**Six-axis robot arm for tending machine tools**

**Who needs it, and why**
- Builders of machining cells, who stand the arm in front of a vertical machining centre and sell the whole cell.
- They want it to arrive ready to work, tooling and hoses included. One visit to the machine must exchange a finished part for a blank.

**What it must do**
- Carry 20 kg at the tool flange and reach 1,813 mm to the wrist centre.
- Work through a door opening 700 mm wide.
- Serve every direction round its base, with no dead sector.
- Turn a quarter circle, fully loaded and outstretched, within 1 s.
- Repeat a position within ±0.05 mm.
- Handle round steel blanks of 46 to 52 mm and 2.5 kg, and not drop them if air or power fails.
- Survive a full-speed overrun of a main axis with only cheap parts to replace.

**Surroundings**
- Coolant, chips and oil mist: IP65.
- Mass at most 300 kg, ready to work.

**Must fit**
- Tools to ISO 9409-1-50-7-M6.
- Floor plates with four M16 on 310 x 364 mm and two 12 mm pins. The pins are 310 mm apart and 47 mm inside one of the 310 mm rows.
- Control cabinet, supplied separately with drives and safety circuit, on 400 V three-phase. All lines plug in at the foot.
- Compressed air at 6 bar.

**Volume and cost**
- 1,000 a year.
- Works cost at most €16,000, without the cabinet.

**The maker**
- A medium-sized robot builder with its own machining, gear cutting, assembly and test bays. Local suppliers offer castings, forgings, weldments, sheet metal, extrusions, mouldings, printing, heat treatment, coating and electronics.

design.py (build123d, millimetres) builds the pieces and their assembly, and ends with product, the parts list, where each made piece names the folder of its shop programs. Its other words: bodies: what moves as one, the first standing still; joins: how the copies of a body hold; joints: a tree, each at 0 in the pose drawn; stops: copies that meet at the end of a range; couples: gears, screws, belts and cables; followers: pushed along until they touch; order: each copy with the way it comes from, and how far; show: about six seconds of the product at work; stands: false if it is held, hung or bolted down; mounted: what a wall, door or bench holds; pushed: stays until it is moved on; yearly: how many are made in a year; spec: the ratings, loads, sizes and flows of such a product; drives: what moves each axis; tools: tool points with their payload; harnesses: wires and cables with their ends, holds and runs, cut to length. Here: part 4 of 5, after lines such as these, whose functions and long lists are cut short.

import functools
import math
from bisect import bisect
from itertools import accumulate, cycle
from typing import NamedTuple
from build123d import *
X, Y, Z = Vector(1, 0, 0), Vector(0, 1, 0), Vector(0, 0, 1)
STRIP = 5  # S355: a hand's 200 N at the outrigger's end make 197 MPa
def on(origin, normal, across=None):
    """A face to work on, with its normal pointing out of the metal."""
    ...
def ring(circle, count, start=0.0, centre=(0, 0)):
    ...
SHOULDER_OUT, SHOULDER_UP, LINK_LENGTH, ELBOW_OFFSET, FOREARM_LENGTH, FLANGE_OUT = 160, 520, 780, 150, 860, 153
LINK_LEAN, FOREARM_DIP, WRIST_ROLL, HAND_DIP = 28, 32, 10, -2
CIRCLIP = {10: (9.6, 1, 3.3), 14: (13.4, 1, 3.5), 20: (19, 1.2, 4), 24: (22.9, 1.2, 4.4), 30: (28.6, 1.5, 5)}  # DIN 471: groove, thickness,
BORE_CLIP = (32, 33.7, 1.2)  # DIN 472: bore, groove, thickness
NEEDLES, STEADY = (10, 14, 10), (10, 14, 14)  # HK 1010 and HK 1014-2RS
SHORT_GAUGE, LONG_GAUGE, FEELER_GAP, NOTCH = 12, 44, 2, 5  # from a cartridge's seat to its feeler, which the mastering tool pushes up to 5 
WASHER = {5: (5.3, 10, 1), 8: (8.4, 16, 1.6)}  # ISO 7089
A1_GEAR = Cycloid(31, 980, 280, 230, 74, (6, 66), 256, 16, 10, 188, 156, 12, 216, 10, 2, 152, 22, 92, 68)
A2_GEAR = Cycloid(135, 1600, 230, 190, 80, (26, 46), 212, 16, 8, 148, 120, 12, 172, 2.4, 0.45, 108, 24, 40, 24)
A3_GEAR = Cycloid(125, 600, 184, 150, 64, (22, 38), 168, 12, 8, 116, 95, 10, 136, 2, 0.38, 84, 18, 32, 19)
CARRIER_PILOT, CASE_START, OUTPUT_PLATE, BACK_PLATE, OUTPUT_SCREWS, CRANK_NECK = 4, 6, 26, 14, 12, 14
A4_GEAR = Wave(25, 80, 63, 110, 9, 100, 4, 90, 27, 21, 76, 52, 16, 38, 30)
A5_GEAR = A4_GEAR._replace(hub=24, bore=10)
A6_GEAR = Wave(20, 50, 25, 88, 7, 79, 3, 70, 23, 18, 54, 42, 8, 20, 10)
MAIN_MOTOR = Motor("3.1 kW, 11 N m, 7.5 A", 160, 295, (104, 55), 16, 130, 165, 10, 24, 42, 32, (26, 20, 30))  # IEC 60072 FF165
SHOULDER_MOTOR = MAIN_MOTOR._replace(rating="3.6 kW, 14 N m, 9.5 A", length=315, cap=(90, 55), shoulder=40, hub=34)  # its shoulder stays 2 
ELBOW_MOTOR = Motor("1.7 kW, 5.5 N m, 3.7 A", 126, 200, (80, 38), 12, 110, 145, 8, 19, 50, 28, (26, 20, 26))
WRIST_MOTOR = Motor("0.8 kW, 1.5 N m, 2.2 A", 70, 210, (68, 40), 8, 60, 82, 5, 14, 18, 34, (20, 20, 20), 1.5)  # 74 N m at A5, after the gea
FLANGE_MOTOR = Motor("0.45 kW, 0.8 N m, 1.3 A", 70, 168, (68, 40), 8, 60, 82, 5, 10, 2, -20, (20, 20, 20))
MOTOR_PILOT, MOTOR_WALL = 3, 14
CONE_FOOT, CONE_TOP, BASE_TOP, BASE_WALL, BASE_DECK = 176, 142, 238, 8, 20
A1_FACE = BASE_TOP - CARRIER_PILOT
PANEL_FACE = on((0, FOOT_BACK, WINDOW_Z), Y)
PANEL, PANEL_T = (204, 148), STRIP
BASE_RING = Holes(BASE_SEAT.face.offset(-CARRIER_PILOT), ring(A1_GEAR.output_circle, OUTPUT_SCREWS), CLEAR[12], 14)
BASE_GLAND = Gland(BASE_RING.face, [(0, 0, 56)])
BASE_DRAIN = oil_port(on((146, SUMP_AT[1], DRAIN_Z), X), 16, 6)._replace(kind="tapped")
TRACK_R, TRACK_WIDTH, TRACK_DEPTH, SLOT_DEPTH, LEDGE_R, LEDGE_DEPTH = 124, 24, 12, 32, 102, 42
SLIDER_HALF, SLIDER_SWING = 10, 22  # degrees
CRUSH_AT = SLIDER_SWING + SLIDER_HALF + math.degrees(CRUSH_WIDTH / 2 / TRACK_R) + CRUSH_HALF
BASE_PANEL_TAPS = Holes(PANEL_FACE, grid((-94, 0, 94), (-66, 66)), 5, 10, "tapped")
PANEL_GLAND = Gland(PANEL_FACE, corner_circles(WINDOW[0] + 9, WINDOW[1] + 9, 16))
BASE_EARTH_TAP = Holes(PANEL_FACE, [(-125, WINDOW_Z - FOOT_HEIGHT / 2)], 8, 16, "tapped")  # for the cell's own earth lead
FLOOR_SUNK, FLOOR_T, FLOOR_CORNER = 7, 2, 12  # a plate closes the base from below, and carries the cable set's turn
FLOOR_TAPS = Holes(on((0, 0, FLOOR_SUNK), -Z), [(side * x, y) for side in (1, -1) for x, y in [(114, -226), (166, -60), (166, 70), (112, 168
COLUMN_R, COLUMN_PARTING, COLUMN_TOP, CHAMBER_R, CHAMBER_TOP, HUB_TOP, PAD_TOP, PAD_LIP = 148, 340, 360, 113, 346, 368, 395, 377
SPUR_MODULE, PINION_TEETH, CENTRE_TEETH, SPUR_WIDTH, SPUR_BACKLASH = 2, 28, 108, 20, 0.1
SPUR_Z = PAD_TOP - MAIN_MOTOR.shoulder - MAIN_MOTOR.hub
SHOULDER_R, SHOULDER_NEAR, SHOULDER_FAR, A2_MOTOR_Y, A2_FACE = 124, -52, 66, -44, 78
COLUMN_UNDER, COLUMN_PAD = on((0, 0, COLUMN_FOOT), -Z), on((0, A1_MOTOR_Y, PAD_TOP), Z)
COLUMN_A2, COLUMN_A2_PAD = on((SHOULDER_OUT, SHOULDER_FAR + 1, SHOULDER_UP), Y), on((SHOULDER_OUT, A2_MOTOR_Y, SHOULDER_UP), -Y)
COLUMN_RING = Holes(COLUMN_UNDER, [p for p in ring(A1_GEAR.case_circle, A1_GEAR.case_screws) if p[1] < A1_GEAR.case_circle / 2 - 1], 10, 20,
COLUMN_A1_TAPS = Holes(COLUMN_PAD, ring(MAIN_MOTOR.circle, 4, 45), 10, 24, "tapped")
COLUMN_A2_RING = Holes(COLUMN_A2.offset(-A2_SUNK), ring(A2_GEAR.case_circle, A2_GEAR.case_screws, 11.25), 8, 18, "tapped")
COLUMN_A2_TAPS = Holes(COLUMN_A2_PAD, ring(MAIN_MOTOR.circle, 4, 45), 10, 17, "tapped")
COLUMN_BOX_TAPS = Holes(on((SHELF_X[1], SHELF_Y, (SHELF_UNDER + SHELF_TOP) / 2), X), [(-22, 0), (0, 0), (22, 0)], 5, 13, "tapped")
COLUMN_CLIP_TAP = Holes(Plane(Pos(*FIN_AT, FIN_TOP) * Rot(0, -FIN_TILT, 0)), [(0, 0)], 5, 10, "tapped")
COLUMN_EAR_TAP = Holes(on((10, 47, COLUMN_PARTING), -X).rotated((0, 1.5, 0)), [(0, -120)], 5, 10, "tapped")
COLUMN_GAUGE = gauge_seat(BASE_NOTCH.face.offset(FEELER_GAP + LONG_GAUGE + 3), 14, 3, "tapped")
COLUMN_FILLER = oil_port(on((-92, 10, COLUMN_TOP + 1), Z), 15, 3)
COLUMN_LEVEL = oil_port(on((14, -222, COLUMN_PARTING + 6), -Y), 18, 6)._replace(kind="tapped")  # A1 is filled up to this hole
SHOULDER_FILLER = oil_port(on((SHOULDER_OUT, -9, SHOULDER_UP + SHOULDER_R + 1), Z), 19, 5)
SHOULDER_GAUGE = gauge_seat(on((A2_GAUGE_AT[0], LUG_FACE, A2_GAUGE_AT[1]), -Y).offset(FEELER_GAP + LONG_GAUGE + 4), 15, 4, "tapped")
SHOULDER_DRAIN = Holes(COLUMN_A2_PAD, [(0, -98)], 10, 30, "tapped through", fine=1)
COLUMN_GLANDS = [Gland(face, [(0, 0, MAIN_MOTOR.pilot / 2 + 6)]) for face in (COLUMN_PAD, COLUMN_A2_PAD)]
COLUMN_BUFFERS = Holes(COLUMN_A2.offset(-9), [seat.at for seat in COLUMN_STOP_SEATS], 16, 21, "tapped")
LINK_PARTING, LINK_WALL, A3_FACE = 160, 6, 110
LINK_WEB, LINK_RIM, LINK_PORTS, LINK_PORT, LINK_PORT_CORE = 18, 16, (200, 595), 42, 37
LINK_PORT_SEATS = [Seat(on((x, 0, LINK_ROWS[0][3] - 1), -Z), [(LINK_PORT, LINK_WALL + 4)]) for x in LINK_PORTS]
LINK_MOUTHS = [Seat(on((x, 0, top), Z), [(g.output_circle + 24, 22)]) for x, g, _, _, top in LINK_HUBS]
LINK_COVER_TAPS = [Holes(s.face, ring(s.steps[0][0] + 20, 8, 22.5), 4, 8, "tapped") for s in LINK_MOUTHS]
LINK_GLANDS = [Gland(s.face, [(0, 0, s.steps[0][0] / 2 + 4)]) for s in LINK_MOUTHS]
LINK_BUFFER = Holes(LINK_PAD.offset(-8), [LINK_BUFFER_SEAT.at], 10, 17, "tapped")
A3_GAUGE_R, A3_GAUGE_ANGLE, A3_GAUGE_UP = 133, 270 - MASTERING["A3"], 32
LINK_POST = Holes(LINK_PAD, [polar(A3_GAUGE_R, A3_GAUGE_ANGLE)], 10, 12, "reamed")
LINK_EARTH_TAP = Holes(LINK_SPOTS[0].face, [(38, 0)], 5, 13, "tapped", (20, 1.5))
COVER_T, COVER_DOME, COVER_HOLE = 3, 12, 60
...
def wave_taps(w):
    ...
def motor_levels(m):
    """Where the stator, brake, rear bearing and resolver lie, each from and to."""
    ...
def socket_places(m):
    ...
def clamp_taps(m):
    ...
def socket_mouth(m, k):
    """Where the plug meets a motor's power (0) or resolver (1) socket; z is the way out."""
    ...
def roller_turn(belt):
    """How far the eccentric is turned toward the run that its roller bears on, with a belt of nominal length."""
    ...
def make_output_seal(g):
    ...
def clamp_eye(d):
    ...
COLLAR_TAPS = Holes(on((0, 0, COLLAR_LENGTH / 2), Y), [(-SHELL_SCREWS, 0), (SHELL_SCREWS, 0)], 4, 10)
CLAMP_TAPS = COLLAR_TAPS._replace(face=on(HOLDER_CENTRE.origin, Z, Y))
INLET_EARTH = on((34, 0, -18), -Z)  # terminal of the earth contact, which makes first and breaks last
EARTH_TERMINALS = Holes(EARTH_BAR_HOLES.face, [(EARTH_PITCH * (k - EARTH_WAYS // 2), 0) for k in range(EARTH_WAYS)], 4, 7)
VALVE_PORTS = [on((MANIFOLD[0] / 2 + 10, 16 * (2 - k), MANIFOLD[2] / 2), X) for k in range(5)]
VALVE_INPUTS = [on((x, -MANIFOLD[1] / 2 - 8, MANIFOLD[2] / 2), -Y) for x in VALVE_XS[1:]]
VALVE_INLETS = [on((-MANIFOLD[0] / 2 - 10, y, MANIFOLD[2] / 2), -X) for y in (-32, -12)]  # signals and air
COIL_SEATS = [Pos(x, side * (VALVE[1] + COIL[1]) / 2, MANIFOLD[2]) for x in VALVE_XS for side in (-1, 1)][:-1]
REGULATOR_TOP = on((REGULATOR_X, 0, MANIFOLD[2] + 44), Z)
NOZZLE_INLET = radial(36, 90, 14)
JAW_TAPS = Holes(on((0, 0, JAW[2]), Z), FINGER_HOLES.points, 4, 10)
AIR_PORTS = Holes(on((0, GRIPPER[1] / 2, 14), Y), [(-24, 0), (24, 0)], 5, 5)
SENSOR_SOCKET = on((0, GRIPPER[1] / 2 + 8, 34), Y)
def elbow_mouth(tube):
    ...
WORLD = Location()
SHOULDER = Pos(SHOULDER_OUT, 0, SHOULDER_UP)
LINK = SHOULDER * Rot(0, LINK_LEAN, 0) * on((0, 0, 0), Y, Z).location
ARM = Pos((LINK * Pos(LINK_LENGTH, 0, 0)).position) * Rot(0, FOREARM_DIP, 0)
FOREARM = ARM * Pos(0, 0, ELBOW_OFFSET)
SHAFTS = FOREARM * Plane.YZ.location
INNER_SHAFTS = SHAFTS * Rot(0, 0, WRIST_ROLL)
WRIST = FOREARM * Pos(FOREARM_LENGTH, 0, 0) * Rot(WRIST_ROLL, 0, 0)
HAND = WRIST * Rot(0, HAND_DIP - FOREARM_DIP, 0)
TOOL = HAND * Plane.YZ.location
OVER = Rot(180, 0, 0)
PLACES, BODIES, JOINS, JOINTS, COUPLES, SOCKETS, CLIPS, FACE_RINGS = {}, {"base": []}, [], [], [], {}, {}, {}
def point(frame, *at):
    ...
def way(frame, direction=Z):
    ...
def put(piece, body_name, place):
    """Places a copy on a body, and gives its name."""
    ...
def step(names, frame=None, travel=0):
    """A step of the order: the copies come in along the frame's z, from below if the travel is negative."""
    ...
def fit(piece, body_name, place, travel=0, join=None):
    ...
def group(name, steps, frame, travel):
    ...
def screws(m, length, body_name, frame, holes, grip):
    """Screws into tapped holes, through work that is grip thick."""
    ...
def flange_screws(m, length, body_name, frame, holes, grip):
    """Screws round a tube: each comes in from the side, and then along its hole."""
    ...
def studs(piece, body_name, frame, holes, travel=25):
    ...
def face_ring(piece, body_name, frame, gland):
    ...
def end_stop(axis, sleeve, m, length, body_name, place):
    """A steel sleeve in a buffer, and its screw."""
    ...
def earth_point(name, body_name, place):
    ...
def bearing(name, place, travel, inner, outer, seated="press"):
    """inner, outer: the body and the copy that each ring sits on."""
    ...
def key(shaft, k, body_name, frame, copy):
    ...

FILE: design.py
def circlip(clip, body_name, frame, travel=None):
    shaft, z, side = clip
    return fit(f"Circlip {shaft}", body_name, frame * Pos(0, 0, z - CIRCLIP[shaft][1] * (side < 0)), travel or 5 * side)


def hinge(name, carrier, frame, limits=None, moves=None):
    JOINTS.append({"name": name, "type": "hinge", "on": carrier, "moves": moves or name, "at": point(frame), "axis": way(frame), **({"range": limits} if limits else {})})


def couple(follows, drive, between, **how):
    COUPLES.append({"follows": follows, "drive": drive, "between": between, **how})


def p_clip(name, body_name, place, length=8, piece="Harness clamp"):
    CLIPS[name] = {"by": put(piece, body_name, place), "at": point(place, *clamp_eye(CLAMPS[piece]).origin), "along": way(place, Y)}
    return [step(CLIPS[name]["by"], place, 10), fit(f"Screw M5x{length}", body_name, place * Pos(0, 0, 2), length + 2)]


def hose_holder(name, body_name, place, piece="Hose holder", length=10):
    CLIPS[name] = {"by": put(piece, body_name, place), "at": point(place, HOLDER_OUT, 0, HOLDER_UP), "along": way(place, X)}
    return [step(CLIPS[name]["by"], place, 10), screws(5, length, body_name, place, HOLDER_HOLES, 0)]


def hose_clamp(name, body_name, place, length=10):
    return [*hose_holder(name, body_name, place, "Hose clamp", length), fit("Hose clamp cap", body_name, place, 25), screws(4, 16, body_name, place, CLAMP_TAPS, SHELL_GRIP)]


def cycloid(axis, g, frame, case_body, carrier_body, clocked, sense):
    """A cycloidal reducer whose carrier stands clocked degrees from its case; sense is the way that the axis turns the carrier."""
    crank, parts = frame * Rot(0, 0, -g.lobes * clocked), [put(f"{axis} reducer case", case_body, frame), put(f"{axis} reducer carrier", carrier_body, frame * Rot(0, 0, clocked))]
    parts += [put(f"{axis} main bearing", case_body, frame * Pos(0, 0, z)) for z in main_bearing_levels(g)]
    parts.append(put(f"{axis} output seal", case_body, frame * Pos(0, 0, main_bearing_levels(g)[0]) * OVER))
    parts.append(put(f"{axis} crankshaft", f"{axis} crank", crank))
    hinge(f"{axis} crank", case_body, frame * Pos(0, 0, g.height - BACK_PLATE / 2))
    couple(f"{axis} crank", axis, [parts[-1], parts[1]], ratio=-g.lobes * sense, unit=True)
    for k, z in enumerate(disc_levels(g)[1]):
        place = crank * Rot(0, 0, 180 * k) * Pos(g.throw, 0, z) * Rot(0, 0, (g.lobes + 1) * clocked)
        parts.append(put(f"{axis} cycloid disc", f"{axis} disc {k + 1}", place))
        hinge(f"{axis} disc {k + 1}", f"{axis} crank", place * Pos(0, 0, 4))
        couple(f"{axis} disc {k + 1}", axis, [parts[-1], parts[1]], ratio=(g.lobes + 1) * sense, unit=True)
    return parts


def motor(axis, kind, m, frame, body_name, rotor_body, rotor_turn, socket_turns):
    parts = [put(f"{kind} motor {part}", body_name, frame) for part in ("case", "stator", "brake", "resolver")] + [put(f"{kind} motor seal", body_name, frame * Pos(0, 0, MOTOR_PILOT) * OVER)]
    parts += [put(f"{kind} motor bearing", body_name, frame * Pos(0, 0, z)) for z in (-8, motor_levels(m)["bearing"][0])]
    for k, (name, place) in enumerate(zip(("power", "resolver"), socket_places(m))):
        place = frame * place * Rot(0, 0, socket_turns[k])
        parts.append(put(f"{kind} motor {name} socket", body_name, place))
        SOCKETS[axis, name] = (parts[-1], place * socket_mouth(m, k))
    return [*parts, put(f"{kind} motor rotor", rotor_body, frame * Rot(0, 0, rotor_turn))]


A3_AS_DRAWN, A5_AS_DRAWN = 90 + FOREARM_DIP - LINK_LEAN, HAND_DIP - FOREARM_DIP
hinge("A1", "base", Pos(0, 0, A1_FACE + 20), [-185, 185], "column")
hinge("A2", "column", LINK * Pos(0, 0, A2_FACE - 20), [-185 + 90 - LINK_LEAN, 65 + 90 - LINK_LEAN], "link")
hinge("A3", "link", LINK * Pos(LINK_LENGTH, 0, A3_FACE - 20), [-138 - A3_AS_DRAWN, 175 - A3_AS_DRAWN], "arm")
hinge("A4", "arm", SHAFTS * Pos(0, 0, A4_FACE - 9), [-350 - WRIST_ROLL, 350 - WRIST_ROLL], "wrist")
hinge("A5", "wrist", WRIST * on((0, 0, 0), Y).location, [-130 - A5_AS_DRAWN, 130 - A5_AS_DRAWN], "hand")
hinge("A6", "hand", TOOL * Pos(0, 0, A6_FACE - 9), [-350, 350], "tool")


def fit_base_and_column():
    reducer, gear, pin, slot = Pos(0, 0, A1_FACE), Pos(0, 0, SPUR_Z), Pos(0, -TRACK_R, A1_FACE + CASE_START), Pos(0, 0, BASE_TOP - SLOT_DEPTH) * Rot(0, 0, 90)
    drive = [step(cycloid("A1", A1_GEAR, reducer, "column", "base", 0, -1)), fit("Centre gear", "A1 crank", gear, 20), screws(5, 16, "A1 crank", reducer, CRANK_TAPS, 8),
             fit("A1 stop pin", "column", pin, -35), screws(8, 35, "column", pin, STOP_PIN_TAP, STOP_PIN_GRIP)]
    turntable = [fit("Column", "column", WORLD), fit("Tube seal", "column", Pos(0, 0, CHAMBER_TOP), -60, ("Column-1", "press")),
                 *group("A1 drive", [*drive, fit("A1 O-ring", "column", reducer * Pos(0, 0, o_ring_level(A1_GEAR)), 45)], WORLD, -60), screws(10, 60, "column", WORLD, COLUMN_RING, case_grip(A1_GEAR))]
    stand = [fit("Base", "base", WORLD), fit("Cable tube", "base", WORLD, 30, ("Base-1", "glue")),  # retaining compound, which also seals the oil
             face_ring("Base O-ring", "base", WORLD, BASE_GLAND), *[fit("A1 buffer", "base", slot * Rot(0, 0, side * CRUSH_AT), 40, ("Base-1", "glue")) for side in (-1, 1)],
             fit("A1 trailing stop", "trailing stop", slot, 40), *group("turntable", turntable, WORLD, 160), screws(12, 30, "base", reducer, carrier_taps(A1_GEAR), BASE_RING.depth),
             fit("Base floor", "base", FLOOR_TAPS.face.location, 15), screws(4, 8, "base", WORLD, FLOOR_TAPS, FLOOR_T)]  # bedded in flange sealant
    hinge("trailing stop", "base", slot * Pos(0, 0, SLOT_DEPTH / 2), [-SLIDER_SWING, SLIDER_SWING])  # it slides in a curved slot, under the reducer's case
    stud = spots(BASE_EARTH_TAP)[0]
    return [{"group": "stand", "steps": stand}, step("@stand"), studs("Oil plug", "base", WORLD, BASE_DRAIN),
            fit("Washer M8", "base", stud, 5), fit("Earth bolt", "base", stud * Pos(0, 0, WASHER[8][2]), 15),
            *[studs("Oil plug", "column", WORLD, holes) for holes in (COLUMN_FILLER, COLUMN_LEVEL, SHOULDER_FILLER, SHOULDER_DRAIN)],
            *[studs("Long zero gauge", "column", WORLD, holes, LONG_GAUGE + 5) for holes in (COLUMN_GAUGE, SHOULDER_GAUGE)],
            *[s for at in spots(COLUMN_BUFFERS) for s in end_stop("A2", A2_STOP, 16, 50, "column", at)]]


A1_MOTOR, A2_MOTOR = on(COLUMN_PAD.origin, -Z, -X).location, on(COLUMN_A2_PAD.origin, Y, Z).location


def fit_shoulder():
    reducer, clocked = SHOULDER * on((0, A2_FACE, 0), -Y).location, (90 - LINK_LEAN) % 30
    post = LINK * spots(LINK_POST)[0] * Rot(0, 0, A3_GAUGE_ANGLE)
    rotor, end = A1_MOTOR * Rot(0, 0, 180 / PINION_TEETH), MAIN_MOTOR.shoulder + MAIN_MOTOR.hub
    a1 = [step(motor("A1", "Main", MAIN_MOTOR, A1_MOTOR, "column", "A1 rotor", 180 / PINION_TEETH, (0, 0))), fit("Pinion", "A1 rotor", rotor * Pos(0, 0, end) * OVER, -40), circlip((MAIN_MOTOR.shaft, end, 1), "A1 rotor", rotor)]
    hinge("A1 rotor", "column", COLUMN_PAD.location * Pos(0, 0, 4))
    couple("A1 rotor", "A1 crank", ["Pinion-1", "Centre gear-1"], ratio=-CENTRE_TEETH / PINION_TEETH)
    a2 = [step(cycloid("A2", A2_GEAR, reducer, "column", "link", clocked, -1)), fit("A2 O-ring", "column", reducer * Pos(0, 0, o_ring_level(A2_GEAR)), 35)]
    return [*group("A2 reducer", a2, reducer, -90), screws(8, 35, "column", WORLD, COLUMN_A2_RING, case_grip(A2_GEAR)), *[face_ring("Main motor O-ring", "column", WORLD, gland) for gland in COLUMN_GLANDS],
            step(motor("A2", "Shoulder", SHOULDER_MOTOR, A2_MOTOR, "column", "A2 crank", 90 + A2_GEAR.lobes * clocked, (120, 180)), A2_MOTOR, -100), screws(10, 30, "column", WORLD, COLUMN_A2_TAPS, MAIN_MOTOR.flange),
            *group("A1 motor", a1, WORLD, 100), screws(10, 30, "column", WORLD, COLUMN_A1_TAPS, MAIN_MOTOR.flange),
            fit("Link arm", "link", LINK, 40), screws(12, 35, "link", reducer * Rot(0, 0, clocked), carrier_taps(A2_GEAR), LINK_WEB),
            *[fit("Port cap", "link", LINK * seat.face.offset(-1).location, 10, ("Link arm-1", "press")) for seat in LINK_PORT_SEATS], fit("Gauge post", "link", post, 15, ("Link arm-1", "glue")), studs("Zero gauge", "link", post, POST_GAUGE),
            *end_stop("A3", A3_STOP, 10, 35, "link", LINK * spots(LINK_BUFFER)[0]), *earth_point("link earth", "link", LINK * spots(LINK_EARTH_TAP, -LINK_EARTH_TAP.sunk[1])[0] * Rot(0, 0, -90))]


def fit_elbow():
    reducer, clocked, a3_motor = ARM * on((0, A3_FACE, 0), -Y).location, A3_AS_DRAWN % 30, ARM * on(ELBOW_PAD.origin, Y, -X).location
    a3 = [step(cycloid("A3", A3_GEAR, reducer, "arm", "link", clocked, 1)), fit("A3 O-ring", "arm", reducer * Pos(0, 0, o_ring_level(A3_GEAR)), 30)]
    elbow = [fit("Elbow housing", "arm", ARM), *group("A3 reducer", a3, reducer, -70), screws(8, 30, "arm", ARM, ELBOW_RING, case_grip(A3_GEAR)), face_ring("Elbow motor O-ring", "arm", ARM, ELBOW_GLAND),
             step(motor("A3", "Elbow", ELBOW_MOTOR, a3_motor, "arm", "A3 crank", 180 + A3_GEAR.lobes * clocked, (0, 0)), a3_motor, -100), screws(8, 30, "arm", ARM, ELBOW_MOTOR_TAPS, ELBOW_MOTOR.flange),
             studs("Oil plug", "arm", ARM, ELBOW_PLUGS), *[fit("Dowel 4x16", "arm", ARM * at, 20, ("Elbow housing-1", "press")) for at in spots(ELBOW_DOWELS, -7)]]  # dowels are m6 in H7, drawn size on size
    return [*group("elbow", elbow, LINK, -40), screws(10, 35, "link", reducer * Rot(0, 0, clocked), carrier_taps(A3_GEAR), LINK_WEB)]

def strain_wave(axis, w, frame, housing_body, output_body, input_body, input_frame, sense):
    parts = [put(f"{axis} reducer housing", housing_body, frame), put(f"{axis} crossed rollers", housing_body, frame), put(f"{axis} flexspline", output_body, input_frame[1]), put(f"{axis} wave generator", input_body, input_frame[0])]
    couple(input_body, axis, [parts[3], parts[2]], ratio=-w.ratio * sense, unit=True)
    return [*parts, put(f"{axis} output seal", housing_body, frame * Pos(0, 0, 6) * OVER)]


def fit_forearm():
    reducer, output, adapter = *[frame * Pos(0, 0, A4_FACE) * OVER for frame in (SHAFTS, INNER_SHAFTS)], WRIST * Plane.YZ.location
    for name, carrier, x in (("A4 shaft", "arm", A4_BEARING_X + 3), ("A5 shaft", "wrist", A5_MITRE_X - 3), ("A6 shaft", "wrist", A6_MITRE_X + 3)):
        hinge(name, carrier, SHAFTS * Pos(0, 0, x))
    a4 = [fit("A4 shaft", "A4 shaft", SHAFTS), key(A4_SHAFT, 1, "A4 shaft", SHAFTS, "A4 shaft-1")]
    a5 = [fit("Wrist adapter", "wrist", adapter), bearing("6804", INNER_SHAFTS * Pos(0, 0, A5_MITRE_X - 7), -35, ("A5 shaft", "A5 shaft-1"), ("wrist", "Wrist adapter-1")),
          fit("Bore circlip", "wrist", adapter * Pos(0, 0, ADAPTER_GROOVE_X - BORE_CLIP[2]), -30), fit("A5 shaft seal", "wrist", INNER_SHAFTS * Pos(0, 0, A5_MITRE_X - 10) * OVER, 25, ("Wrist adapter-1", "press")),
          fit("A5 shaft", "A5 shaft", INNER_SHAFTS, -50), fit("Steady bearing", "A5 shaft", INNER_SHAFTS * Pos(0, 0, STEADY_X), 345, ("A5 shaft-1", "glue")),
          fit("Inner shaft seal", "A5 shaft", INNER_SHAFTS * Pos(0, 0, A5_MITRE_X + 5) * OVER, -20, ("A5 shaft-1", "press")), fit("Needle bearing", "A5 shaft", INNER_SHAFTS * Pos(0, 0, A5_MITRE_X + 6), 15, ("A5 shaft-1", "glue")),
          key(A5_SHAFT, 1, "A5 shaft", INNER_SHAFTS, "A5 shaft-1"), fit("Hollow mitre gear", "A5 shaft", INNER_SHAFTS * Pos(0, 0, A5_MITRE_X), 20), circlip(A5_SHAFT.clips[1], "A5 shaft", INNER_SHAFTS)]
    a6 = [fit("A6 shaft", "A6 shaft", INNER_SHAFTS), circlip(A6_SHAFT.clips[0], "A6 shaft", INNER_SHAFTS, 25), key(A6_SHAFT, 1, "A6 shaft", INNER_SHAFTS, "A6 shaft-1"), fit("Mitre gear", "A6 shaft", INNER_SHAFTS * Pos(0, 0, A6_MITRE_X) * OVER, -25),
          bearing("6900", INNER_SHAFTS * Pos(0, 0, A6_MITRE_X), 12, ("A6 shaft", "A6 shaft-1"), ("wrist", "Wrist fork-1")), circlip(A6_SHAFT.clips[1], "A6 shaft", INNER_SHAFTS)]
    return [step(put("Forearm", "arm", FOREARM), SHAFTS, 20), *flange_screws(6, 30, "arm", ARM, ELBOW_JOINT_TAPS, FOREARM_JOINT.depth),
            bearing("6806", SHAFTS * Pos(0, 0, A4_BEARING_X), -55, ("A4 shaft", "A4 shaft-1"), ("arm", "Elbow housing-1")), *group("A4 shaft", a4, SHAFTS, 590),
            step(strain_wave("A4", A4_GEAR, reducer, "arm", "wrist", "A4 shaft", (reducer, output), 1), SHAFTS, 60), screws(4, 16, "arm", FOREARM, FOREARM_RING, A4_GEAR.flange),
            *group("A5 shaft", a5, SHAFTS, 620), screws(4, 20, "wrist", output, wave_taps(A4_GEAR), FORK_REAR - ADAPTER_X),
            *group("fork", [fit("Wrist fork", "wrist", WRIST), *group("A6 shaft", a6, SHAFTS, -130)], SHAFTS, 680), screws(5, 30, "wrist", adapter, ADAPTER_TAPS, FORK_JOINT.depth)]


def fit_wrist():
    across = WRIST * on((0, 0, 0), Y).location
    plate, axle = [fit("Gear plate", "wrist", across)], across * Rot(0, 0, CROSS_TURN)
    pulleys = {}
    for axis, shaft, apex, level, sense in (("A5", A5_CROSS_SHAFT, A5_APEX, OUTER_PULLEY, 1), ("A6", A6_CROSS_SHAFT, A6_APEX, INNER_PULLEY, -1)):
        name, frame = f"{axis} cross shaft", across * Pos(apex, 0, 0) * Rot(0, 0, CROSS_TURN)
        plate.append(fit("Cross shaft seal", "wrist", frame * Pos(0, 0, INNER_PULLEY - 12), 15, ("Gear plate-1", "press")))
        plate += [bearing("6900", frame * Pos(0, 0, z), travel, (name, name + "-1"), ("wrist", "Gear plate-1")) for z, travel in ((MITRE_MOUNT, -10), (INNER_PULLEY - 6, 10))]
        plate += [fit(name, name, frame, 50), key(shaft, 0, name, frame, name + "-1"), gear := fit("Mitre gear", name, frame * Pos(0, 0, MITRE_MOUNT) * OVER, 20), circlip(shaft.clips[0], name, frame)]
        plate += [fit("Pulley spacer", name, frame, 35)] if axis == "A5" else []
        pulleys[axis] = [key(shaft, 1, name, frame, name + "-1"), fit("Wrist pulley" if axis == "A5" else "A6 pulley", name, frame * Pos(0, 0, level)), circlip(shaft.clips[1], name, frame)]
        hinge(name, "wrist", frame * Pos(0, 0, MITRE_MOUNT + 3))
        couple(f"{axis} shaft", name, ["Hollow mitre gear-1" if axis == "A5" else "Mitre gear-1", gear["put"][0]], ratio=sense)

    spindle, a6_reducer = TOOL * Rot(0, 0, A5_AS_DRAWN + 180 / MITRE_TEETH), TOOL * Pos(0, 0, A6_FACE) * OVER
    sleeve = [fit("Input sleeve", "hand", TOOL, join=("Swivel housing-1", "press")), fit("Cross shaft seal", "hand", TOOL * Pos(0, 0, SLEEVE_X - 12), 25, ("Input sleeve-1", "press")),
              *[bearing("6900", TOOL * Pos(0, 0, z), travel, ("A6 input", "A6 input shaft-1"), ("hand", "Input sleeve-1")) for z, travel in ((MITRE_MOUNT, -10), (SLEEVE_X - 6, 15))],
              fit("A6 input shaft", "A6 input", spindle, 80), circlip(A6_INPUT.clips[1], "A6 input", spindle, 30), *[key(A6_INPUT, k, "A6 input", spindle, "A6 input shaft-1") for k in (0, 1)],
              fit("Mitre gear", "A6 input", spindle * Pos(0, 0, MITRE_MOUNT) * OVER, 20), circlip(A6_INPUT.clips[0], "A6 input", spindle)]
    trunnion = [fit("Trunnion", "hand", HAND * on((0, 0, 0), Y).location), fit("Idler seal", "hand", across * Pos(0, 0, INNER_PULLEY - 13), 20, ("Trunnion-1", "press")),
                *[bearing("6804", across * Pos(0, 0, z), travel, ("A6 idler", "A6 idler-1"), ("hand", "Trunnion-1")) for z, travel in ((MITRE_MOUNT, -10), (INNER_PULLEY - 7, 10))],
                fit("A6 idler", "A6 idler", across, 50), fit("Needle bearing", "A6 idler", needles := across * Pos(0, 0, A6_IDLER.inside[0][1]), 20, ("A6 idler-1", "glue")),  # it runs in the swivel housing's oil, behind the seal
                fit("Inner shaft seal", "A6 idler", needles * Pos(0, 0, NEEDLES[2] + 1), 15, ("A6 idler-1", "press")), key(A6_IDLER, 0, "A6 idler", across, "A6 idler-1"),
                fit("Hollow mitre gear", "A6 idler", across * Pos(0, 0, MITRE_MOUNT) * OVER, 20), circlip(A6_IDLER.clips[0], "A6 idler", across)]
    a5_reducer, a5_output = [frame * SWIVEL_RING.face.location for frame in (WRIST, HAND)]
    a5 = [step(strain_wave("A5", A5_GEAR, a5_reducer, "wrist", "hand", "A5 axle", (a5_reducer * Rot(0, 0, -CROSS_TURN), a5_output), 1)),
          *group("A5 axle", [fit("A5 axle", "A5 axle", axle), key(A5_AXLE, 0, "A5 axle", axle, "A5 axle-1")], across, 60), circlip(A5_AXLE.clips[0], "A5 axle", across), circlip(A5_AXLE.clips[1], "A5 axle", across, 130)]
    swivel = [fit("Swivel housing", "hand", HAND), fit("Cross shaft seal", "hand", a5_output * Pos(0, 0, -7), 15, ("Swivel housing-1", "press"))]
    hinge("A5 axle", "wrist", across * Pos(0, 0, A5_INPUT_Y + 3))
    hinge("A6 input", "hand", TOOL * Pos(0, 0, MITRE_MOUNT + 3))
    hinge("A6 idler", "hand", across * Pos(0, 0, MITRE_MOUNT + 3))
    couple("A6 idler", "A6 input", ["Hollow mitre gear-2", "Mitre gear-4"], ratio=-1)
    couple("A5 cross shaft", "A5 axle", ["Wrist pulley-1", "Wrist pulley-2"], belt="A5 belt-1")
    couple("A6 cross shaft", "A6 idler", ["A6 pulley-1", "Idler pulley-1"], belt="A6 belt-1")

    def belt_drive(axis, belt, pulley, body_name, shaft, level):
        """Both pulleys have flanges, so they go onto their shafts together, with the slack belt; then comes the roller."""
        (shaft_key, driver, clip), side, track = pulleys[axis], math.copysign(1, belt.roller[1]), level + WRIST_PULLEY - 1.5 - belt.width / 2
        loop = fit(f"{axis} belt", "wrist", across * Pos(-belt.centres, 0, track) * Rot(90 - 90 * side, 0, 0))
        pair = [driver, {**loop, "in_place": "wound"}, step(driven := put(pulley, body_name, shaft * Pos(0, 0, level)), SHAFTS, -35)]  # the endless belt is laid round the loose pulleys
        name, foot, raised = f"{axis} roller", across * Pos(*belt.roller, FORK_FAR), level - INNER_PULLEY
        place = foot * Rot(0, 0, side * roller_turn(belt)) * Pos(ROLLER_THROW, 0, raised)
        roller = [eccentric := fit("Eccentric", "wrist", place), bearing(ROLLER, place * Pos(0, 0, ROLLER_Z), 12, ("wrist", eccentric["put"][0]), [name], "glue")]
        hinge(name, "wrist", place * Pos(0, 0, ROLLER_Z + 4))
        couple(name, body_name, [roller[1]["put"][1], driven], belt=f"{axis} belt-1")
        return [shaft_key, *group(f"{axis} belt drive", pair, across, 35), clip, *([fit("Roller post", "wrist", foot, 35)] if raised else []), *group(name, roller, across, 20),
                fit(f"Screw M4x{40 if raised else 25}", "wrist", foot * Pos(0, 0, raised + ECCENTRIC_HOLES[0].depth), 42)]

    return [*group("gear plate", plate, across, 50), screws(3, 10, "wrist", WRIST, FORK_PLATE_TAPS, INNER_PULLEY - FORK_FAR), *group("swivel", swivel, SHAFTS, 150),
            *group("A5 reducer", a5, across, -180), screws(4, 16, "wrist", WRIST, FORK_A5_RING, A5_GEAR.flange), screws(4, 16, "hand", a5_output, wave_taps(A5_GEAR), SWIVEL_RING.depth),
            *group("trunnion", trunnion, across, 90), screws(4, 20, "hand", HAND, SWIVEL_TRUNNION_TAPS, TRUNNION_HOLES.depth - TRUNNION_HOLES.sunk[1]),
            bearing("6816", across * Pos(0, 0, FORK_FAR - 10), 50, ("hand", "Trunnion-1"), ("wrist", "Wrist fork-1"), "glue"), *group("input sleeve", sleeve, TOOL, 110),
            step(strain_wave("A6", A6_GEAR, a6_reducer, "hand", "tool", "A6 input", (spindle * Pos(0, 0, A6_FACE) * OVER, a6_reducer), 1), TOOL, 40),
            fit("Nose ring", "hand", TOOL, 25), screws(3, 20, "hand", HAND, SWIVEL_A6_RING, 15), fit("Tool flange", "tool", TOOL, 15), screws(4, 20, "tool", a6_reducer, wave_taps(A6_GEAR), 12),
            key(A6_IDLER, 1, "A6 idler", across, "A6 idler-1"), *belt_drive("A6", A6_BELT, "Idler pulley", "A6 idler", across, INNER_PULLEY), circlip(A6_IDLER.clips[1], "A6 idler", across, 22),
            circlip(A5_AXLE.clips[2], "A5 axle", across, 18), key(A5_AXLE, 1, "A5 axle", axle, "A5 axle-1"), *belt_drive("A5", A5_BELT, "Wrist pulley", "A5 axle", axle, OUTER_PULLEY), circlip(A5_AXLE.clips[3], "A5 axle", across),
            face_ring("Belt cover O-ring", "wrist", WRIST, FORK_COVER_GLAND), face_ring("Wrist cap O-ring", "wrist", WRIST, FORK_CAP_GLAND),
            fit("Belt cover", "wrist", WRIST * FORK_SIDE.location, 45), screws(3, 8, "wrist", WRIST, FORK_COVER_TAPS, COVER_T), fit("Wrist cap", "wrist", WRIST * FORK_DRUM.location, 20), screws(4, 12, "wrist", WRIST, FORK_CAP_TAPS, CAP_FOOT),
            *[studs("Oil plug", "wrist", WRIST, holes) for holes in FORK_PLUGS], *[studs("Oil plug", "hand", HAND, holes, 12) for holes in SWIVEL_PLUGS],
            studs("Zero gauge", "arm", FOREARM, FOREARM_GAUGE), studs("Zero gauge", "wrist", WRIST, FORK_GAUGE), studs("Zero gauge", "hand", TOOL, NOSE_GAUGE)]


def fit_wrist_motors():
    plate, track, clocked, steps, motors = ARM * ELBOW_REAR.location, REAR_PULLEY - 1.5 - MOTOR_BELT.width / 2, 180 / MOTOR_BELT.teeth, [], []
    taps = [PLATE_TAPS._replace(points=PLATE_TAPS.points[4 * k:4 * k + 4]) for k in range(3)]
    for k, (axis, shaft, x, angle) in enumerate((("A4", A4_SHAFT, A4_BEARING_X, 180 - REAR_ANGLE), ("A5", A5_SHAFT, A5_PULLEY_X, REAR_ANGLE))):
        name, frame = f"{axis} shaft", FOREARM * on((PLATE_X, *WRIST_MOTORS[k]), X, Z).location
        rotor, keyed = frame * Rot(0, 0, clocked), (SHAFTS, INNER_SHAFTS)[k]
        steps += [{"put": key(shaft, 0, name, keyed, name + "-1")["put"], "path": [way(keyed, X * 5), way(keyed, Z * -60)]}, fit(f"{axis} pulley", name, keyed * Pos(0, 0, x) * OVER, 75), circlip(shaft.clips[0], name, keyed, -60),
                  {**fit("Motor belt", "arm", SHAFTS * Pos(0, 0, x - track) * Rot(0, 0, angle)), "in_place": "wound"}]  # the endless belt is hung on this pulley
        unit = [step(motor(axis, "Wrist", WRIST_MOTOR, frame, "arm", f"{axis} rotor", clocked, (35 * k, 35 * k))), fit("Motor pulley", f"{axis} rotor", rotor * Pos(0, 0, WRIST_MOTOR.shoulder), 40),
                circlip((WRIST_MOTOR.shaft, WRIST_MOTOR.shoulder + WRIST_MOTOR.hub, 1), f"{axis} rotor", rotor)]
        # The motor comes in at the bottom of its slot, into the slack belt, and is raised until the belt is taut; the order shows it coming straight
        motors += [*group(f"{axis} motor", unit, frame, -70), step([put("Washer M5", "arm", plate * at) for at in spots(taps[1 - k], WRIST_MOTOR.flange)], plate, 5),
                   screws(WRIST_MOTOR.m, 20, "arm", plate, taps[1 - k], WRIST_MOTOR.flange + WASHER[5][2])]
        hinge(f"{axis} rotor", "arm", frame * Pos(0, 0, -4))
        couple(f"{axis} rotor", name, [f"Motor pulley-{k + 1}", f"{axis} pulley-1"], belt=f"Motor belt-{k + 1}")
    a6_motor = FOREARM * on((PLATE_X, 0, 0), X, -Y).location
    return [*steps, *group("motor plate", [fit("Motor plate", "arm", plate), bearing("6804", plate, -10, ("A5 shaft", "A5 shaft-1"), ("arm", "Motor plate-1"))], plate, 50),
            screws(4, 25, "arm", ARM, ELBOW_PLATE_TAPS, PLATE_T), *motors, studs("Window plug", "arm", plate, PLATE_WINDOW),
            key(A6_SHAFT, 0, "A6 shaft", INNER_SHAFTS, "A6 shaft-1"), step(motor("A6", "Flange", FLANGE_MOTOR, a6_motor, "arm", "A6 shaft", 180 + WRIST_ROLL, (0, 0)), a6_motor, -30),
            screws(FLANGE_MOTOR.m, 20, "arm", plate, taps[2], FLANGE_MOTOR.flange)]


RESOLVER_BOX = BOX_FACE.location
PANEL_OUTSIDE = PANEL_FACE.location * Pos(0, 0, PANEL_T)
BAR = PANEL_FACE.location * Pos(0, EARTH_BAR_Y) * OVER
CONDUIT_MOUNT = FOREARM * on((FOREARM_BOSSES[0], 0, BOSS_TOP + STRIP / 2), Z, -Y).location
VALVE_MOUNT = ARM * on((OUTRIGGER_X, -(RAIL_WIDTH + STRIP) / 2, RAIL_Z), Z, -Y).location
VALVES = VALVE_MOUNT * leg_face(VALVE_BRACKET, 1, VALVE_AT).location * Rot(0, 0, 90)
FEED = TOOL * Pos(0, 0, FEED_X)
ROD = FEED * Rot(0, 0, HOSE_ARM_ANGLE) * Pos(0, 0, TORQUE_ROD_Z)


def fit_resolver_box():
    """It is wired and shut on the bench, and all its cables are plugged from outside."""
    back = RESOLVER_BOX * Pos(0, 0, BOARD_POST + BOARD[2])
    box = [fit("Socket plate", "column", RESOLVER_BOX)]
    for k, at in enumerate(spots(BOX_SOCKETS), 1):
        place = RESOLVER_BOX * at * OVER
        box += [socket := fit("Resolver socket" if k <= 6 else "Data socket", "column", place, -15), fit("Socket nut", "column", place * Pos(0, 0, SOCKET_PLATE_T), 10)]
        SOCKETS["box", k] = (socket["put"][0], place)
    box += [studs("Standoff", "column", RESOLVER_BOX, BOARD_TAPS), fit("Resolver board", "column", back * OVER, -20), screws(3, 8, "column", back, BOARD_TAPS, 0),
            face_ring("Box O-ring", "column", RESOLVER_BOX, BOX_GLAND), fit("Resolver box", "column", RESOLVER_BOX, BOARD_POST + 15), screws(4, 8, "column", RESOLVER_BOX, BOX_TAPS, COVER_T)]
    eye = RESOLVER_BOX * Pos(*BOX_GROMMET.at, -SOCKET_PLATE_T)
    CLIPS["box"] = {"by": "Box grommet-1", "at": point(eye, 0, 0, SOCKET_PLATE_T / 2 + 1), "along": way(eye), "after": "Box grommet-1"}
    clamp = p_clip("data clamp", "column", spots(COLUMN_BOX_TAPS, SOCKET_PLATE_T)[-1], 16, "Data clamp")
    return [*group("resolver box", box, RESOLVER_BOX, -110), screws(5, 16, "column", WORLD, COLUMN_BOX_TAPS._replace(points=COLUMN_BOX_TAPS.points[:-1]), SOCKET_PLATE_T), *clamp], fit("Box grommet", "column", eye, -20)


def fit_hose_rail():
    outrigger = VALVE_MOUNT * on((STRIP / 2, 0, 0), -Y).location
    terminal = [put("Valve terminal", "arm", VALVES), *[put("Valve coil", "arm", VALVES * seat) for seat in COIL_SEATS], put("Regulator knob", "arm", VALVES * REGULATOR_TOP.location)]
    rail = [fit("Hose rail", "arm", ARM), step(put("Valve bracket", "arm", VALVE_MOUNT), flank := ARM * RAIL_CROSS_HOLES.face.location, -20), step(terminal, VALVES, 15), screws(4, 20, "arm", VALVES, VALVE_HOLES, -VALVE_HOLES.sunk[1]),
            step(put("Outrigger", "arm", outrigger), flank, -20), screws(8, 80, "arm", ARM, RAIL_CROSS_HOLES, 0)]
    return [fit("Rail stay", "arm", ARM, 20), screws(5, 12, "arm", FOREARM, FOREARM_TAPS._replace(points=FOREARM_TAPS.points[2:4]), STRIP),
            step([put("Rail post", "arm", ARM * at) for at in spots(ELBOW_RAIL_TAPS)], ARM, 10), *group("hose rail", rail, ARM, 80), screws(5, 80, "arm", ARM, RAIL_POST_HOLES, 0), screws(5, 45, "arm", ARM, RAIL_STAY_HOLES, 0),
            *hose_clamp("outrigger", "arm", outrigger * OUTRIGGER_CLAMP_TAPS.face.location * Rot(0, 0, OUTRIGGER_YAW), 16)]


def fit_electrics():
    panel = PANEL_FACE.location
    bracket = panel * Pos(PANEL_BRACKET[0], PANEL_BRACKET[1] + 18, -STRIP / 2) * Rot(0, 0, -90)
    inlet = [fit("Connector panel", "base", panel), fit("Motor inlet", "base", PANEL_OUTSIDE, 25), screws(4, 10, "base", panel, PANEL_SOCKET_TAPS, 4), fit("Clip bracket", "base", bracket, -20), screws(5, 10, "base", panel, PANEL_BRACKET_HOLES, 0),
             *p_clip("base", "base", bracket * leg_face(CLIP_BRACKET, 1, CLIP_BRACKET.holes[-1][1]).location),
             *earth_point("earth", "base", panel * Pos(*PANEL_PORTS["earth"]) * OVER * Rot(0, 0, 180)), fit("Earth bar", "base", BAR, 10), screws(4, 14, "base", BAR, EARTH_BAR_HOLES, 0)]
    for port in PANEL_HOLES:
        inlet += [fit(f"{port.capitalize()} inlet", "base", PANEL_OUTSIDE * Pos(*PANEL_PORTS[port]), 20), fit(f"{port.capitalize()} inlet nut", "base", panel * Pos(*PANEL_PORTS[port], -4), -15)]
    steps, *grommets = *fit_resolver_box(), fit("Column grommet", "column", Pos(0, 0, HUB_TOP), 15, ("Column-1", "press"))
    steps += [face_ring("Panel O-ring", "base", WORLD, PANEL_GLAND), *p_clip("column", "column", spots(COLUMN_EAR_TAP)[0] * Rot(0, 0, 180), 10),
              *p_clip("fin", "column", COLUMN_CLIP_TAP.face.location * Rot(0, 0, 255), 10, "Conduit clamp"),
              *p_clip("motor", "column", A1_MOTOR * spots(clamp_taps(MAIN_MOTOR))[0] * Rot(0, 0, 225), piece="Resolver clamp")]
    for name, mouth, taps, gland in zip(("Shoulder", "Elbow"), LINK_MOUTHS, LINK_COVER_TAPS, LINK_GLANDS):
        cover = LINK * mouth.face.location
        steps += [face_ring(f"{name} cover O-ring", "link", LINK, gland), fit(f"{name} cover", "link", cover, 20), screws(4, 10, "link", LINK, taps, COVER_T)]
        grommets.append(fit("Conduit boot", "link", seat := cover * Pos(0, 0, COVER_DOME), 45))
        CLIPS[name.lower()] = {"by": (boot := grommets[-1]["put"][0]), "at": point(seat, 0, 0, -BOOT_DEPTH), "along": way(seat), "after": boot}
    return [*steps, fit("Conduit bracket", "arm", CONDUIT_MOUNT, 20), screws(5, 12, "arm", FOREARM, FOREARM_TAPS._replace(points=FOREARM_TAPS.points[:2]), STRIP),
            *p_clip("forearm", "arm", CONDUIT_MOUNT * leg_face(CONDUIT_BRACKET, *CONDUIT_BRACKET.holes[0][:3]).location * Rot(0, 0, 90), piece="Conduit clamp"), *fit_hose_rail(),
            *p_clip("case", "arm", ARM * ELBOW_CLIP_TAP.face.location * Rot(0, 0, -80), 10, "Conduit clamp"),
            *grommets, *group("connector panel", inlet, panel, 210), screws(5, 12, "base", WORLD, BASE_PANEL_TAPS, PANEL_T)]


def fit_hose_package():
    collar = ARM * on((GUIDE_X[0] + HOLDER_OUT + HOLDER_HALF, 0, RAIL_TOP + HOLDER_UP), X).location
    rear_guide, rear_screws = hose_holder("rear guide", "arm", ARM * Pos(GUIDE_X[0], 0, RAIL_TOP))
    shells = [fit("Spring collar", "arm", collar), fit("Collar liner", "arm", collar, 75), fit("Spring collar cap", "arm", collar, 75), screws(4, 16, "arm", collar, COLLAR_TAPS, SHELL_GRIP)]
    return [*hose_holder("front guide", "arm", ARM * Pos(GUIDE_X[1], 0, RAIL_TOP) * Rot(0, 0, 180), "Front guide"), fit("Return spring", "arm", collar * Pos(0, 0, COLLAR_LENGTH), -15), *group("spring collar", shells, collar, -15),
            step(rear_guide["put"], collar, -15), rear_screws,
            *[fit("Protector", link, ARM * on(at, Vector(along).normalized(), Y).location, PROTECTOR_LENGTH) for link, (at, along) in zip(("arm", "arm", "wrist"), PROTECTORS)]]


def air_elbow(name, body_name, place, tube=6):
    elbow = fit("Air elbow" if tube == 6 else "Inlet elbow", body_name, place, 8)
    SOCKETS[name] = (elbow["put"][0], place * elbow_mouth(tube).location)
    return elbow

def fit_gripper():
    carrier, hose_arm = TOOL * Pos(0, 0, BLOCK_X), TOOL * Pos(0, 0, HOSE_ARM_Z) * Rot(0, 0, HOSE_ARM_ANGLE)
    rod, nozzle = FEED * FEED_ANCHOR.face.offset(-FEED_FLAT).location, carrier * NOZZLE_TAP.face.location
    steps = [fit("Hose arm", "hand", hose_arm, 25), screws(5, 12, "hand", TOOL, NOSE_TAPS, STRIP),
             fit("Dowel 6x12", "tool", TOOL * spots(FLANGE_PIN, -6)[0], 12, ("Tool flange-1", "press")), fit("Gripper adapter", "tool", TOOL, 15), screws(6, 60, "tool", TOOL, GRIPPER_ADAPTER_HOLES, -GRIPPER_ADAPTER_HOLES.sunk[1]),
             step([put("Feed-through rotor", "tool", FEED), put("Feed-through stator", "hand", FEED)], FEED, 60), screws(6, 30, "tool", TOOL, GRIPPER_ADAPTER_TAPS, TOOL_GRIP),
             step(put("Torque rod", "hand", rod), FEED, 60), fit("Screw M6x130", "hand", rod * Pos(0, 0, HOSE_ARM_OUT + STRIP / 2), 132),
             fit("Gripper block", "tool", carrier, 15), screws(6, 30, "tool", FEED, FEED_TAPS, TOOL_GRIP), fit("Blow nozzle", "tool", nozzle, 12),
             *[air_elbow(("inlet", k), "hand", FEED * port.face.location * Rot(0, 0, -90), 8) for k, port in enumerate(FEED_INLETS)],
             *[air_elbow(("outlet", k), "tool", FEED * port.face.location) for k, port in enumerate(FEED_OUTLETS)]]
    SOCKETS["tool", len(FEED_OUTLETS) - 1] = ("Blow nozzle-1", nozzle * NOZZLE_INLET.location)
    for k, (face, taps) in enumerate(zip(GRIPPER_FACES, BLOCK_TAPS)):
        frame = carrier * face.location
        jaws = {f"jaw {2 * k + side + 1}": frame * Rot(0, 0, 180 * side) * Pos(JAW_AT, 0, GRIPPER[2] + 4 - JAW[2]) for side in (0, 1)}
        steps += [step([put("Gripper body", "tool", frame), *[put("Gripper jaw", name, at) for name, at in jaws.items()]], frame, 15), screws(5, 25, "tool", carrier, taps, 16)]
        for name, at in jaws.items():
            steps += [fit("Finger", name, at * Pos(0, 0, JAW[2]), 15), screws(4, 16, name, at, JAW_TAPS, FINGER_FOOT)]
            JOINTS.append({"name": name, "type": "slide", "on": "tool", "moves": name, "at": point(at), "axis": way(at, X), "range": [-JAW_STROKE, 0]})
        SOCKETS["sensor", k] = (f"Gripper body-{k + 1}", frame * SENSOR_SOCKET.location)
        steps += [air_elbow(("tool", 2 * k + side), "tool", frame * at * Rot(0, 0, ((160, 20), (180, 0))[k][side])) for side, at in enumerate(spots(AIR_PORTS))]
    return [*steps, *hose_clamp("tool", "hand", hose_arm * leg_face(HOSE_ARM, 2, HOSE_ARM_HOLDER).offset(-STRIP).location * OVER)]


ORDER = [*fit_base_and_column(), *fit_shoulder(), *fit_elbow(), *fit_forearm(), *fit_wrist(), *fit_wrist_motors(), *fit_electrics(), *fit_hose_package(), *fit_gripper()]


# The drives, the brake outputs and the two-channel stop circuit are in the cabinet; a stop takes the torque off all drives and drops all brakes.
# Motor inlet: six drive outputs, 400 V three-phase, 7.5, 9.5, 3.7, 2.2, 2.2 and 1.3 A (three times that for seconds), to the motors' M23 and M17 sockets.
# Motor inlet: its leading earth contact goes to the earth bar, and from there to the panel, the link arm and each motor; the column and the elbow housing have theirs through their motors.
# The bolt on the base's foot takes a second earth lead. The cabinet fuses every output. All that shares a sleeve with the phases is insulated for 600 V.
# Motor inlet: six brake outputs, 24 V, 3 A in all, through the same sockets.
# Data inlet: 24 V 0.4 A and RS-485 to the resolver board, which makes 3.3 V, 9 V and the 10 kHz carrier, and reads each resolver and thermistor through its screened pairs.
# The screens end on the shells of the box's sockets, and so on the column.
# Signal inlet: 24 V 0.4 A and IO-Link (IEC 61131-9: L+ on pin 1, L- on 3, C/Q on 4) to the valve terminal, which switches the valves and reports its pressure switch and both jaw sensors.
# Air inlet: 6 bar through a check valve to the valves, and from there through the hose package to the grippers. Without power the valves stay as they are; without air a spring keeps the grip.
DATA_NETS = ["+24V", "GND", "BUS_A", "BUS_B"]
CORE_COLOURS = ["white", "brown", "green", "yellow", "grey", "pink", "blue", "red"]  # DIN 47100
MOTOR_LEADS = {1: (7.5, 1.5, 0.7), 2: (9.5, 1.5, 0.7), 3: (3.7, 0.75, 0.6), 4: (2.2, 0.5, 0.3), 5: (2.2, 0.5, 0.3), 6: (1.3, 0.5, 0.3)}  # amps, mm2, amps of the brake
MOTOR_CABLE = {1.5: 7, 0.75: 5.8, 0.5: 5.2}  # across, for three phases and the brake's pair


def resolver_nets(axis):
    return ["EXC_P", "EXC_N", *(f"{wave}{axis}_{end}" for wave in ("SIN", "COS") for end in "PN"), f"TEMP{axis}", "GND"]


def wire_end(copy, by, mouth, **more):
    return {"on": copy, "by": by, "at": point(mouth), "out": way(mouth), **more}


def breakout(frame, at, along):
    return {"at": point(frame, *at), "along": way(frame, Vector(along).normalized())}


def run(start, length, end, frame=WORLD, *led, cover=None):
    return {"via": [start, length, *[point(frame, *p) for p in led], end], **({"cover": cover} if cover else {})}


def cable(kind, d, start, end, nets, amps, pins=range(1, len(CORE_COLOURS) + 1)):
    return {"kind": kind, "d": d, "from": start, "to": end, "cores": [[net, str(pin), str(pin), colour, amps] for net, pin, colour in zip(nets, pins, CORE_COLOURS)]}


def cable_set():
    inside = lambda port, depth: PANEL_OUTSIDE * Pos(*PANEL_PORTS[port], -depth) * OVER
    ends = {"motors": wire_end("Connector panel-1", "heavy-duty 40", inside("motor", 12), drawn="Motor inlet-1", amps=16),
            "data": wire_end("Connector panel-1", "M17 4", inside("data", 13), drawn="Data inlet-1"),
            "signal": wire_end("Connector panel-1", "M12 4", inside("signal", 13), drawn="Signal inlet-1"),
            "air": wire_end("Air inlet-1", "fitting", inside("air", 13)),
            **{name: wire_end(SOCKETS[name][0], "ring M5", SOCKETS[name][1] * Rot(90, 0, 0), row=way(SOCKETS[name][1])) for name in ("earth", "link earth")},
            "inlet earth": wire_end("Motor inlet-1", "ferrule", PANEL_OUTSIDE * INLET_EARTH.location),
            "bar": wire_end("Earth bar-1", "ferrule", BAR * EARTH_TERMINALS.face.location, pins={str(k): point(BAR * at) for k, at in enumerate(spots(EARTH_TERMINALS), 1)}),
            "valves": wire_end("Valve terminal-1", "M12 4", VALVES * VALVE_INLETS[0].location),
            "valve air": wire_end("Valve terminal-1", "fitting", VALVES * VALVE_INLETS[1].location),
            **{f"X{k}": wire_end(SOCKETS["box", k][0], "M12 8" if k <= 6 else "M12 4", SOCKETS["box", k][1] * Pos(0, 0, BOX_SOCKET.outside[-1][1]), keyed="numbered sleeves") for k in range(1, 8)}}
    wires = [["PE", f"bar.{pin}", f"{name}.1", "1.5 mm2 green-yellow PTFE flex 600 V"] for pin, name in ((1, "link earth"), (8, "inlet earth"), (9, "earth"))]
    cables = [cable("4x0.14 screened robot cable, twisted pairs, 600 V", 4.4, "data", "X7", DATA_NETS, 0.4), cable("3x0.25 robot cable 600 V", 4.4, "signal", "valves", ["VALVE_24V", "VALVE_0V", "VALVE_DATA"], 0.4, (1, 3, 4)),
              {"kind": "blue PU hose 6x4", "d": 6, "from": "air", "to": "valve air"}]
    for axis, (amps, size, brake) in MOTOR_LEADS.items():
        for name, by in (("power", "M23 6" if axis < 4 else "M17 6"), ("resolver", "M17 8")):
            copy, mouth = SOCKETS[f"A{axis}", name]
            ends[f"{name} {axis}"] = wire_end(copy, by, mouth, keyed="length of the branch, numbered sleeves")
        phase = (f"black {size} mm2", amps)
        pins = {1: (f"U{axis}", *phase), 2: (f"V{axis}", *phase), 6: (f"W{axis}", *phase), 4: (f"BRAKE{axis}", "red 0.25 mm2", brake), 5: (f"BRAKE{axis}_0V", "blue 0.25 mm2", brake)}
        cables.append({"kind": f"5x{size} robot cable with a finer brake pair, PTFE cores, 600 V, orange", "d": MOTOR_CABLE[size], "from": "motors", "to": f"power {axis}",
                       "cores": [[net, str(6 * (axis - 1) + pin), str(pin), *core] for pin, (net, *core) in pins.items()]})
        wires.append(["PE", f"bar.{axis + 1}", f"power {axis}.3", f"{size} mm2 green-yellow PTFE flex 600 V"])
        cables.append(cable("8x0.14 screened robot cable, twisted pairs, 600 V, green", 5, f"X{axis}", f"resolver {axis}", resolver_nets(axis), 0.05))
    holds = {**{name: CLIPS[name] for name in ("base", "column", "fin", "motor", "shoulder", "elbow", "forearm", "case", "box", "data clamp")},
             "data tie": {"tie": SOCKETS["A2", "power"][0], **breakout(Pos(-13.5, -8, 0) * SOCKETS["A2", "power"][1], (0, 0, -8), -Z)},
             "drop": breakout(WORLD, (55, -268, 520), Z), "arm": breakout(ARM, (0, -150, 140), (-0.85, -0.5, 0.15))}
    grey, orange = "grey conduit 26", "orange sleeve"
    runs = [*[run(name, length, "base", WORLD, (75, 120, 105), cover=cover) for name, length, cover in (("motors", 245, "sleeve"), ("bar", 245, "ties"), ("data", 300, None), ("signal", 295, None), ("air", 225, None))],
            run("bar", 70, "inlet earth"), run("bar", 105, "earth"),
            run("base", 995, "column", WORLD, (-65, 50, 85), (-105, -30, 70), (-25, -115, 55), (80, -95, 55), (105, -20, 75), (55, 15, 115), (5, 5, 165), (0, 0, 220), (0, 0, 385), cover="grey sleeve"),  # one turn lies in the base, and winds up like a clock spring
            run("column", 180, "power 1", WORLD, (-10, 20, 505), (-60, -5, 520), cover=orange), run("motor", 190, "resolver 1", WORLD, (-50, 5, 640), (-90, -20, 655)),
            run("column", 310, "power 2", WORLD, (3, 20, 530), (25, -5, 605), (80, -45, 636), cover=orange), run("column", 115, "fin", WORLD, (-8, 28, 495), (-35, 36, 506), cover="grey sleeve"),
            run("column", 385, "data tie", WORLD, (0, 22, 540), (30, -10, 620), (90, -95, 630)), run("data tie", 435, "data clamp", WORLD, (175, -220, 626), (240, -205, 600), (252, -160, 510), (240, -135, 425)),
            run("data clamp", 210, "X7", WORLD, (235, -120, 270), (285, -135, 235)),
            run("fin", 235, "motor", WORLD, (-32, 30, 530), (-30, 0, 610), cover="sleeve"), run("motor", 340, "drop", WORLD, (62, -110, 652), (68, -190, 652), (58, -255, 605), cover="sleeve"),
            run("drop", 145, "resolver 2", WORLD, (35, -300, 580)), run("drop", 260, "box", WORLD, (68, -258, 450), (120, -200, 415), cover="sleeve"),
            *[run("box", length, f"X{k}", WORLD, (275, -150, 360), cover="sleeve") for k, length in enumerate((250, 230, 215, 215, 230, 250), 1)],  # with straight plugs these loops stand out behind the box
            run("fin", 700, "shoulder", WORLD, (-125, 80, 440), (-130, 170, 400), (-60, 270, 420), (70, 330, 480), (150, 270, 515), cover=grey),
            run("shoulder", 145, "link earth", LINK, (-15, 0, 160), (-15, 0, 118)),
            run("shoulder", 860, "elbow", LINK, (15, 0, 170), (100, 0, 155), (390, 0, 160), (690, 0, 150), (755, 0, 152), cover="sleeve"),
            run("elbow", 640, "forearm", ARM, (15, 255, 3), (110, 315, 25), (230, 260, 70), (300, 160, 130), cover=grey),
            run("forearm", 375, "case", ARM, (305, 15, 238), (265, -70, 220), (200, -108, 165), cover=grey), run("case", 132, "arm", cover=grey),
            run("arm", 230, "valves", ARM, (-30, -170, 190), (30, -135, 240)), run("arm", 255, "valve air", ARM, (-25, -160, 190), (40, -120, 225), (110, -102, 241)),
            run("arm", 175, "power 3", ARM, (-55, -165, 150), cover=orange), run("arm", 120, "resolver 3", ARM, (-45, -180, 135)),
            run("arm", 220, "power 4", ARM, (-50, -200, 215), cover=orange), run("arm", 275, "resolver 4", ARM, (-110, -205, 215)),
            run("arm", 290, "power 5", ARM, (-30, -175, 210), (0, -100, 275), cover=orange), run("arm", 350, "resolver 5", ARM, (-80, -195, 215), (-105, -120, 275)),
            run("arm", 160, "power 6", ARM, (-40, -190, 155), cover=orange), run("arm", 175, "resolver 6", ARM, (-75, -175, 152))]
    # The set is finished and tested on its panel, and is drawn in from the base, one plug after the other. The clamps are closed on it as it is laid; the order puts them on first
    return {"name": "Cable set", "after": CLIPS["case"]["by"], "ends": ends, "holds": holds, "runs": runs, "wires": wires, "cables": cables}


def air_end(name, k):
    return wire_end(SOCKETS[name, k][0], "fitting", SOCKETS[name, k][1])


def sensor_cable(k, start, end):
    return cable("4x0.14 robot cable", 4, start, end, ["SENSOR_24V", f"OPEN{k}", "SENSOR_0V", f"GRIPPED{k}"], 0.05)


def hose_package():
    """The conduit is clamped on the outrigger and on the hose arm. It slides in the two guides, the loop behind them pays out what the wrist needs, and the spring takes it back by its collar."""
    # The collar and the protectors grip the conduit and travel with it, the collar up to 200 mm; they are drawn at rest, with the nearest link
    # Over the last degrees of A3 the link arm pushes the hanging loop aside by its protectors.
    ends, runs, cables = {}, [], []
    for k, (port, up, down) in enumerate(zip(VALVE_PORTS, (420, 405, 395, 395, 400), (215, 160, 212, 157, 212))):
        valve, inlet = f"valve {k + 1}", f"inlet {k + 1}"
        ends |= {valve: wire_end("Valve terminal-1", "fitting", VALVES * port.location), inlet: air_end("inlet", k)}
        runs += [run(valve, up, "outrigger", ARM, (305, -66 - 17 * k, 262), (250 + 10 * k, -125 - 22 * k, 365), (246, -200 - 10 * k, 470)), run("rod", down, inlet, FEED, (15, -105, 30 + 5 * k))]
        cables.append({"kind": "blue PU hose 8x6", "d": 8, "from": valve, "to": inlet})
    for k, (port, socket, up, down) in enumerate(zip(VALVE_INPUTS, FEED_INPUTS, (350, 340), (235, 230)), 1):
        ends[f"input {k}"] = wire_end("Valve terminal-1", "M8 4", VALVES * port.location, keyed="numbered sleeves")
        ends[f"ring {k}"] = wire_end("Feed-through stator-1", "M8 4", FEED * socket.location, keyed="numbered sleeves")
        runs += [run(f"input {k}", up, "outrigger", ARM, (245, -215, 290), (255, -250, 450)), run("tool", down, f"ring {k}", FEED, (195, -110, 95), (200, -40, 65), (160, 5, 40))]
        cables.append(sensor_cable(k, f"input {k}", f"ring {k}"))
    rear = [(60, -225, 400), (-30, -215, 285), (-140, -195, 225), (-250, -150, 240), (-290, -70, 315), (-225, -10, 378)]
    guided = [(x, 0, RAIL_TOP + HOLDER_UP) for x in (-135, -40, 100, 268, 328)]
    front = [(410, 30, 335), (566, 120, 91), (657, 138, -46), (782, 150, -96), (880, 150, -106), (985, 140, -50), (1085, 120, 75)]
    runs += [run("outrigger", 2600, "tool", ARM, *rear, *guided, *front, cover="conduit 29"), run("tool", 250, "rod", ROD, (222, 32, 80), (205, 72, 58), (160, 70, 24), (128, 35, 18), cover="ties")]
    holds = {"outrigger": CLIPS["outrigger"], "tool": CLIPS["tool"], "rod": {"by": "tape", "on": "Torque rod-1", **breakout(ROD, (120, 0, 19), -Y)}}  # bound crosswise to the rod, the tubes stay out of the side gripper's sweep
    return {"name": "Hose package", "ends": ends, "holds": holds, "runs": runs, "cables": cables}


def tool_tube(k, length):
    """From the feed-through's rotor to a gripper or to the nozzle."""
    return {"name": f"Tool tube {k + 1}", "ends": {"rotor": air_end("outlet", k), "tool": air_end("tool", k)}, "runs": [run("rotor", length, "tool")],
            "cables": [{"kind": "blue PU hose 6x4", "d": 6, "from": "rotor", "to": "tool"}]}


def sensor_lead(k, length, leaves):
    gripper, socket = SOCKETS["sensor", k]
    ends = {"rotor": wire_end("Feed-through rotor-1", "M8 4", FEED * FEED_OUTPUTS[k].location, exit=way(FEED), keyed="length of the cable"), "sensor": wire_end(gripper, "M8 4", socket, exit=way(FEED, leaves), keyed="length of the cable")}
    return {"name": f"Sensor lead {k + 1}", "ends": ends, "runs": [run("rotor", length, "sensor")], "cables": [sensor_cable(k + 1, "rotor", "sensor")]}


def box_lead(k):
    """The wires that a socket of the resolver box comes with, to the board."""
    (socket, place), nets = SOCKETS["box", k], resolver_nets(k) if k <= 6 else DATA_NETS
    contacts = {str(pin): point(place, *at, BOX_SOCKET.start) for pin, at in enumerate(ring(5.5, len(nets)), 1)}
    return {"name": f"Box lead {k}", "after": "Resolver board-1", "runs": [run("socket", 45, "board")],
            "ends": {"socket": wire_end(socket, "lead", place * Pos(0, 0, BOX_SOCKET.start) * OVER, pins=contacts), "board": {"board": "Resolver board-1", "ref": f"J{k}", "keyed": "length of the wires"}},
            "wires": [[net, f"socket.{pin}", f"board.{pin}", f"0.14 mm2 {CORE_COLOURS[pin - 1]} flex", 0.05 if k <= 6 else 0.4] for pin, net in enumerate(nets, 1)]}


HARNESSES = [cable_set(), hose_package(), *[tool_tube(k, length) for k, length in enumerate((125, 83, 94, 94, 62))], sensor_lead(0, 115, -Z), sensor_lead(1, 175, Y), *[box_lead(k) for k in range(1, 8)]]


def copies(piece, shape):
    return [place * shape for place in PLACES[piece]]


if __name__ == "__main__":
    assembly = Compound(children=[
        *copies("A1 reducer case", make_cycloid_case(A1_GEAR)),  # A1 reducer case
        *copies("A1 reducer carrier", make_cycloid_carrier(A1_GEAR)),  # A1 reducer carrier
        *copies("A1 main bearing", make_main_bearing(A1_GEAR)),  # A1 main bearing
        *copies("A1 output seal", make_output_seal(A1_GEAR)),  # A1 output seal
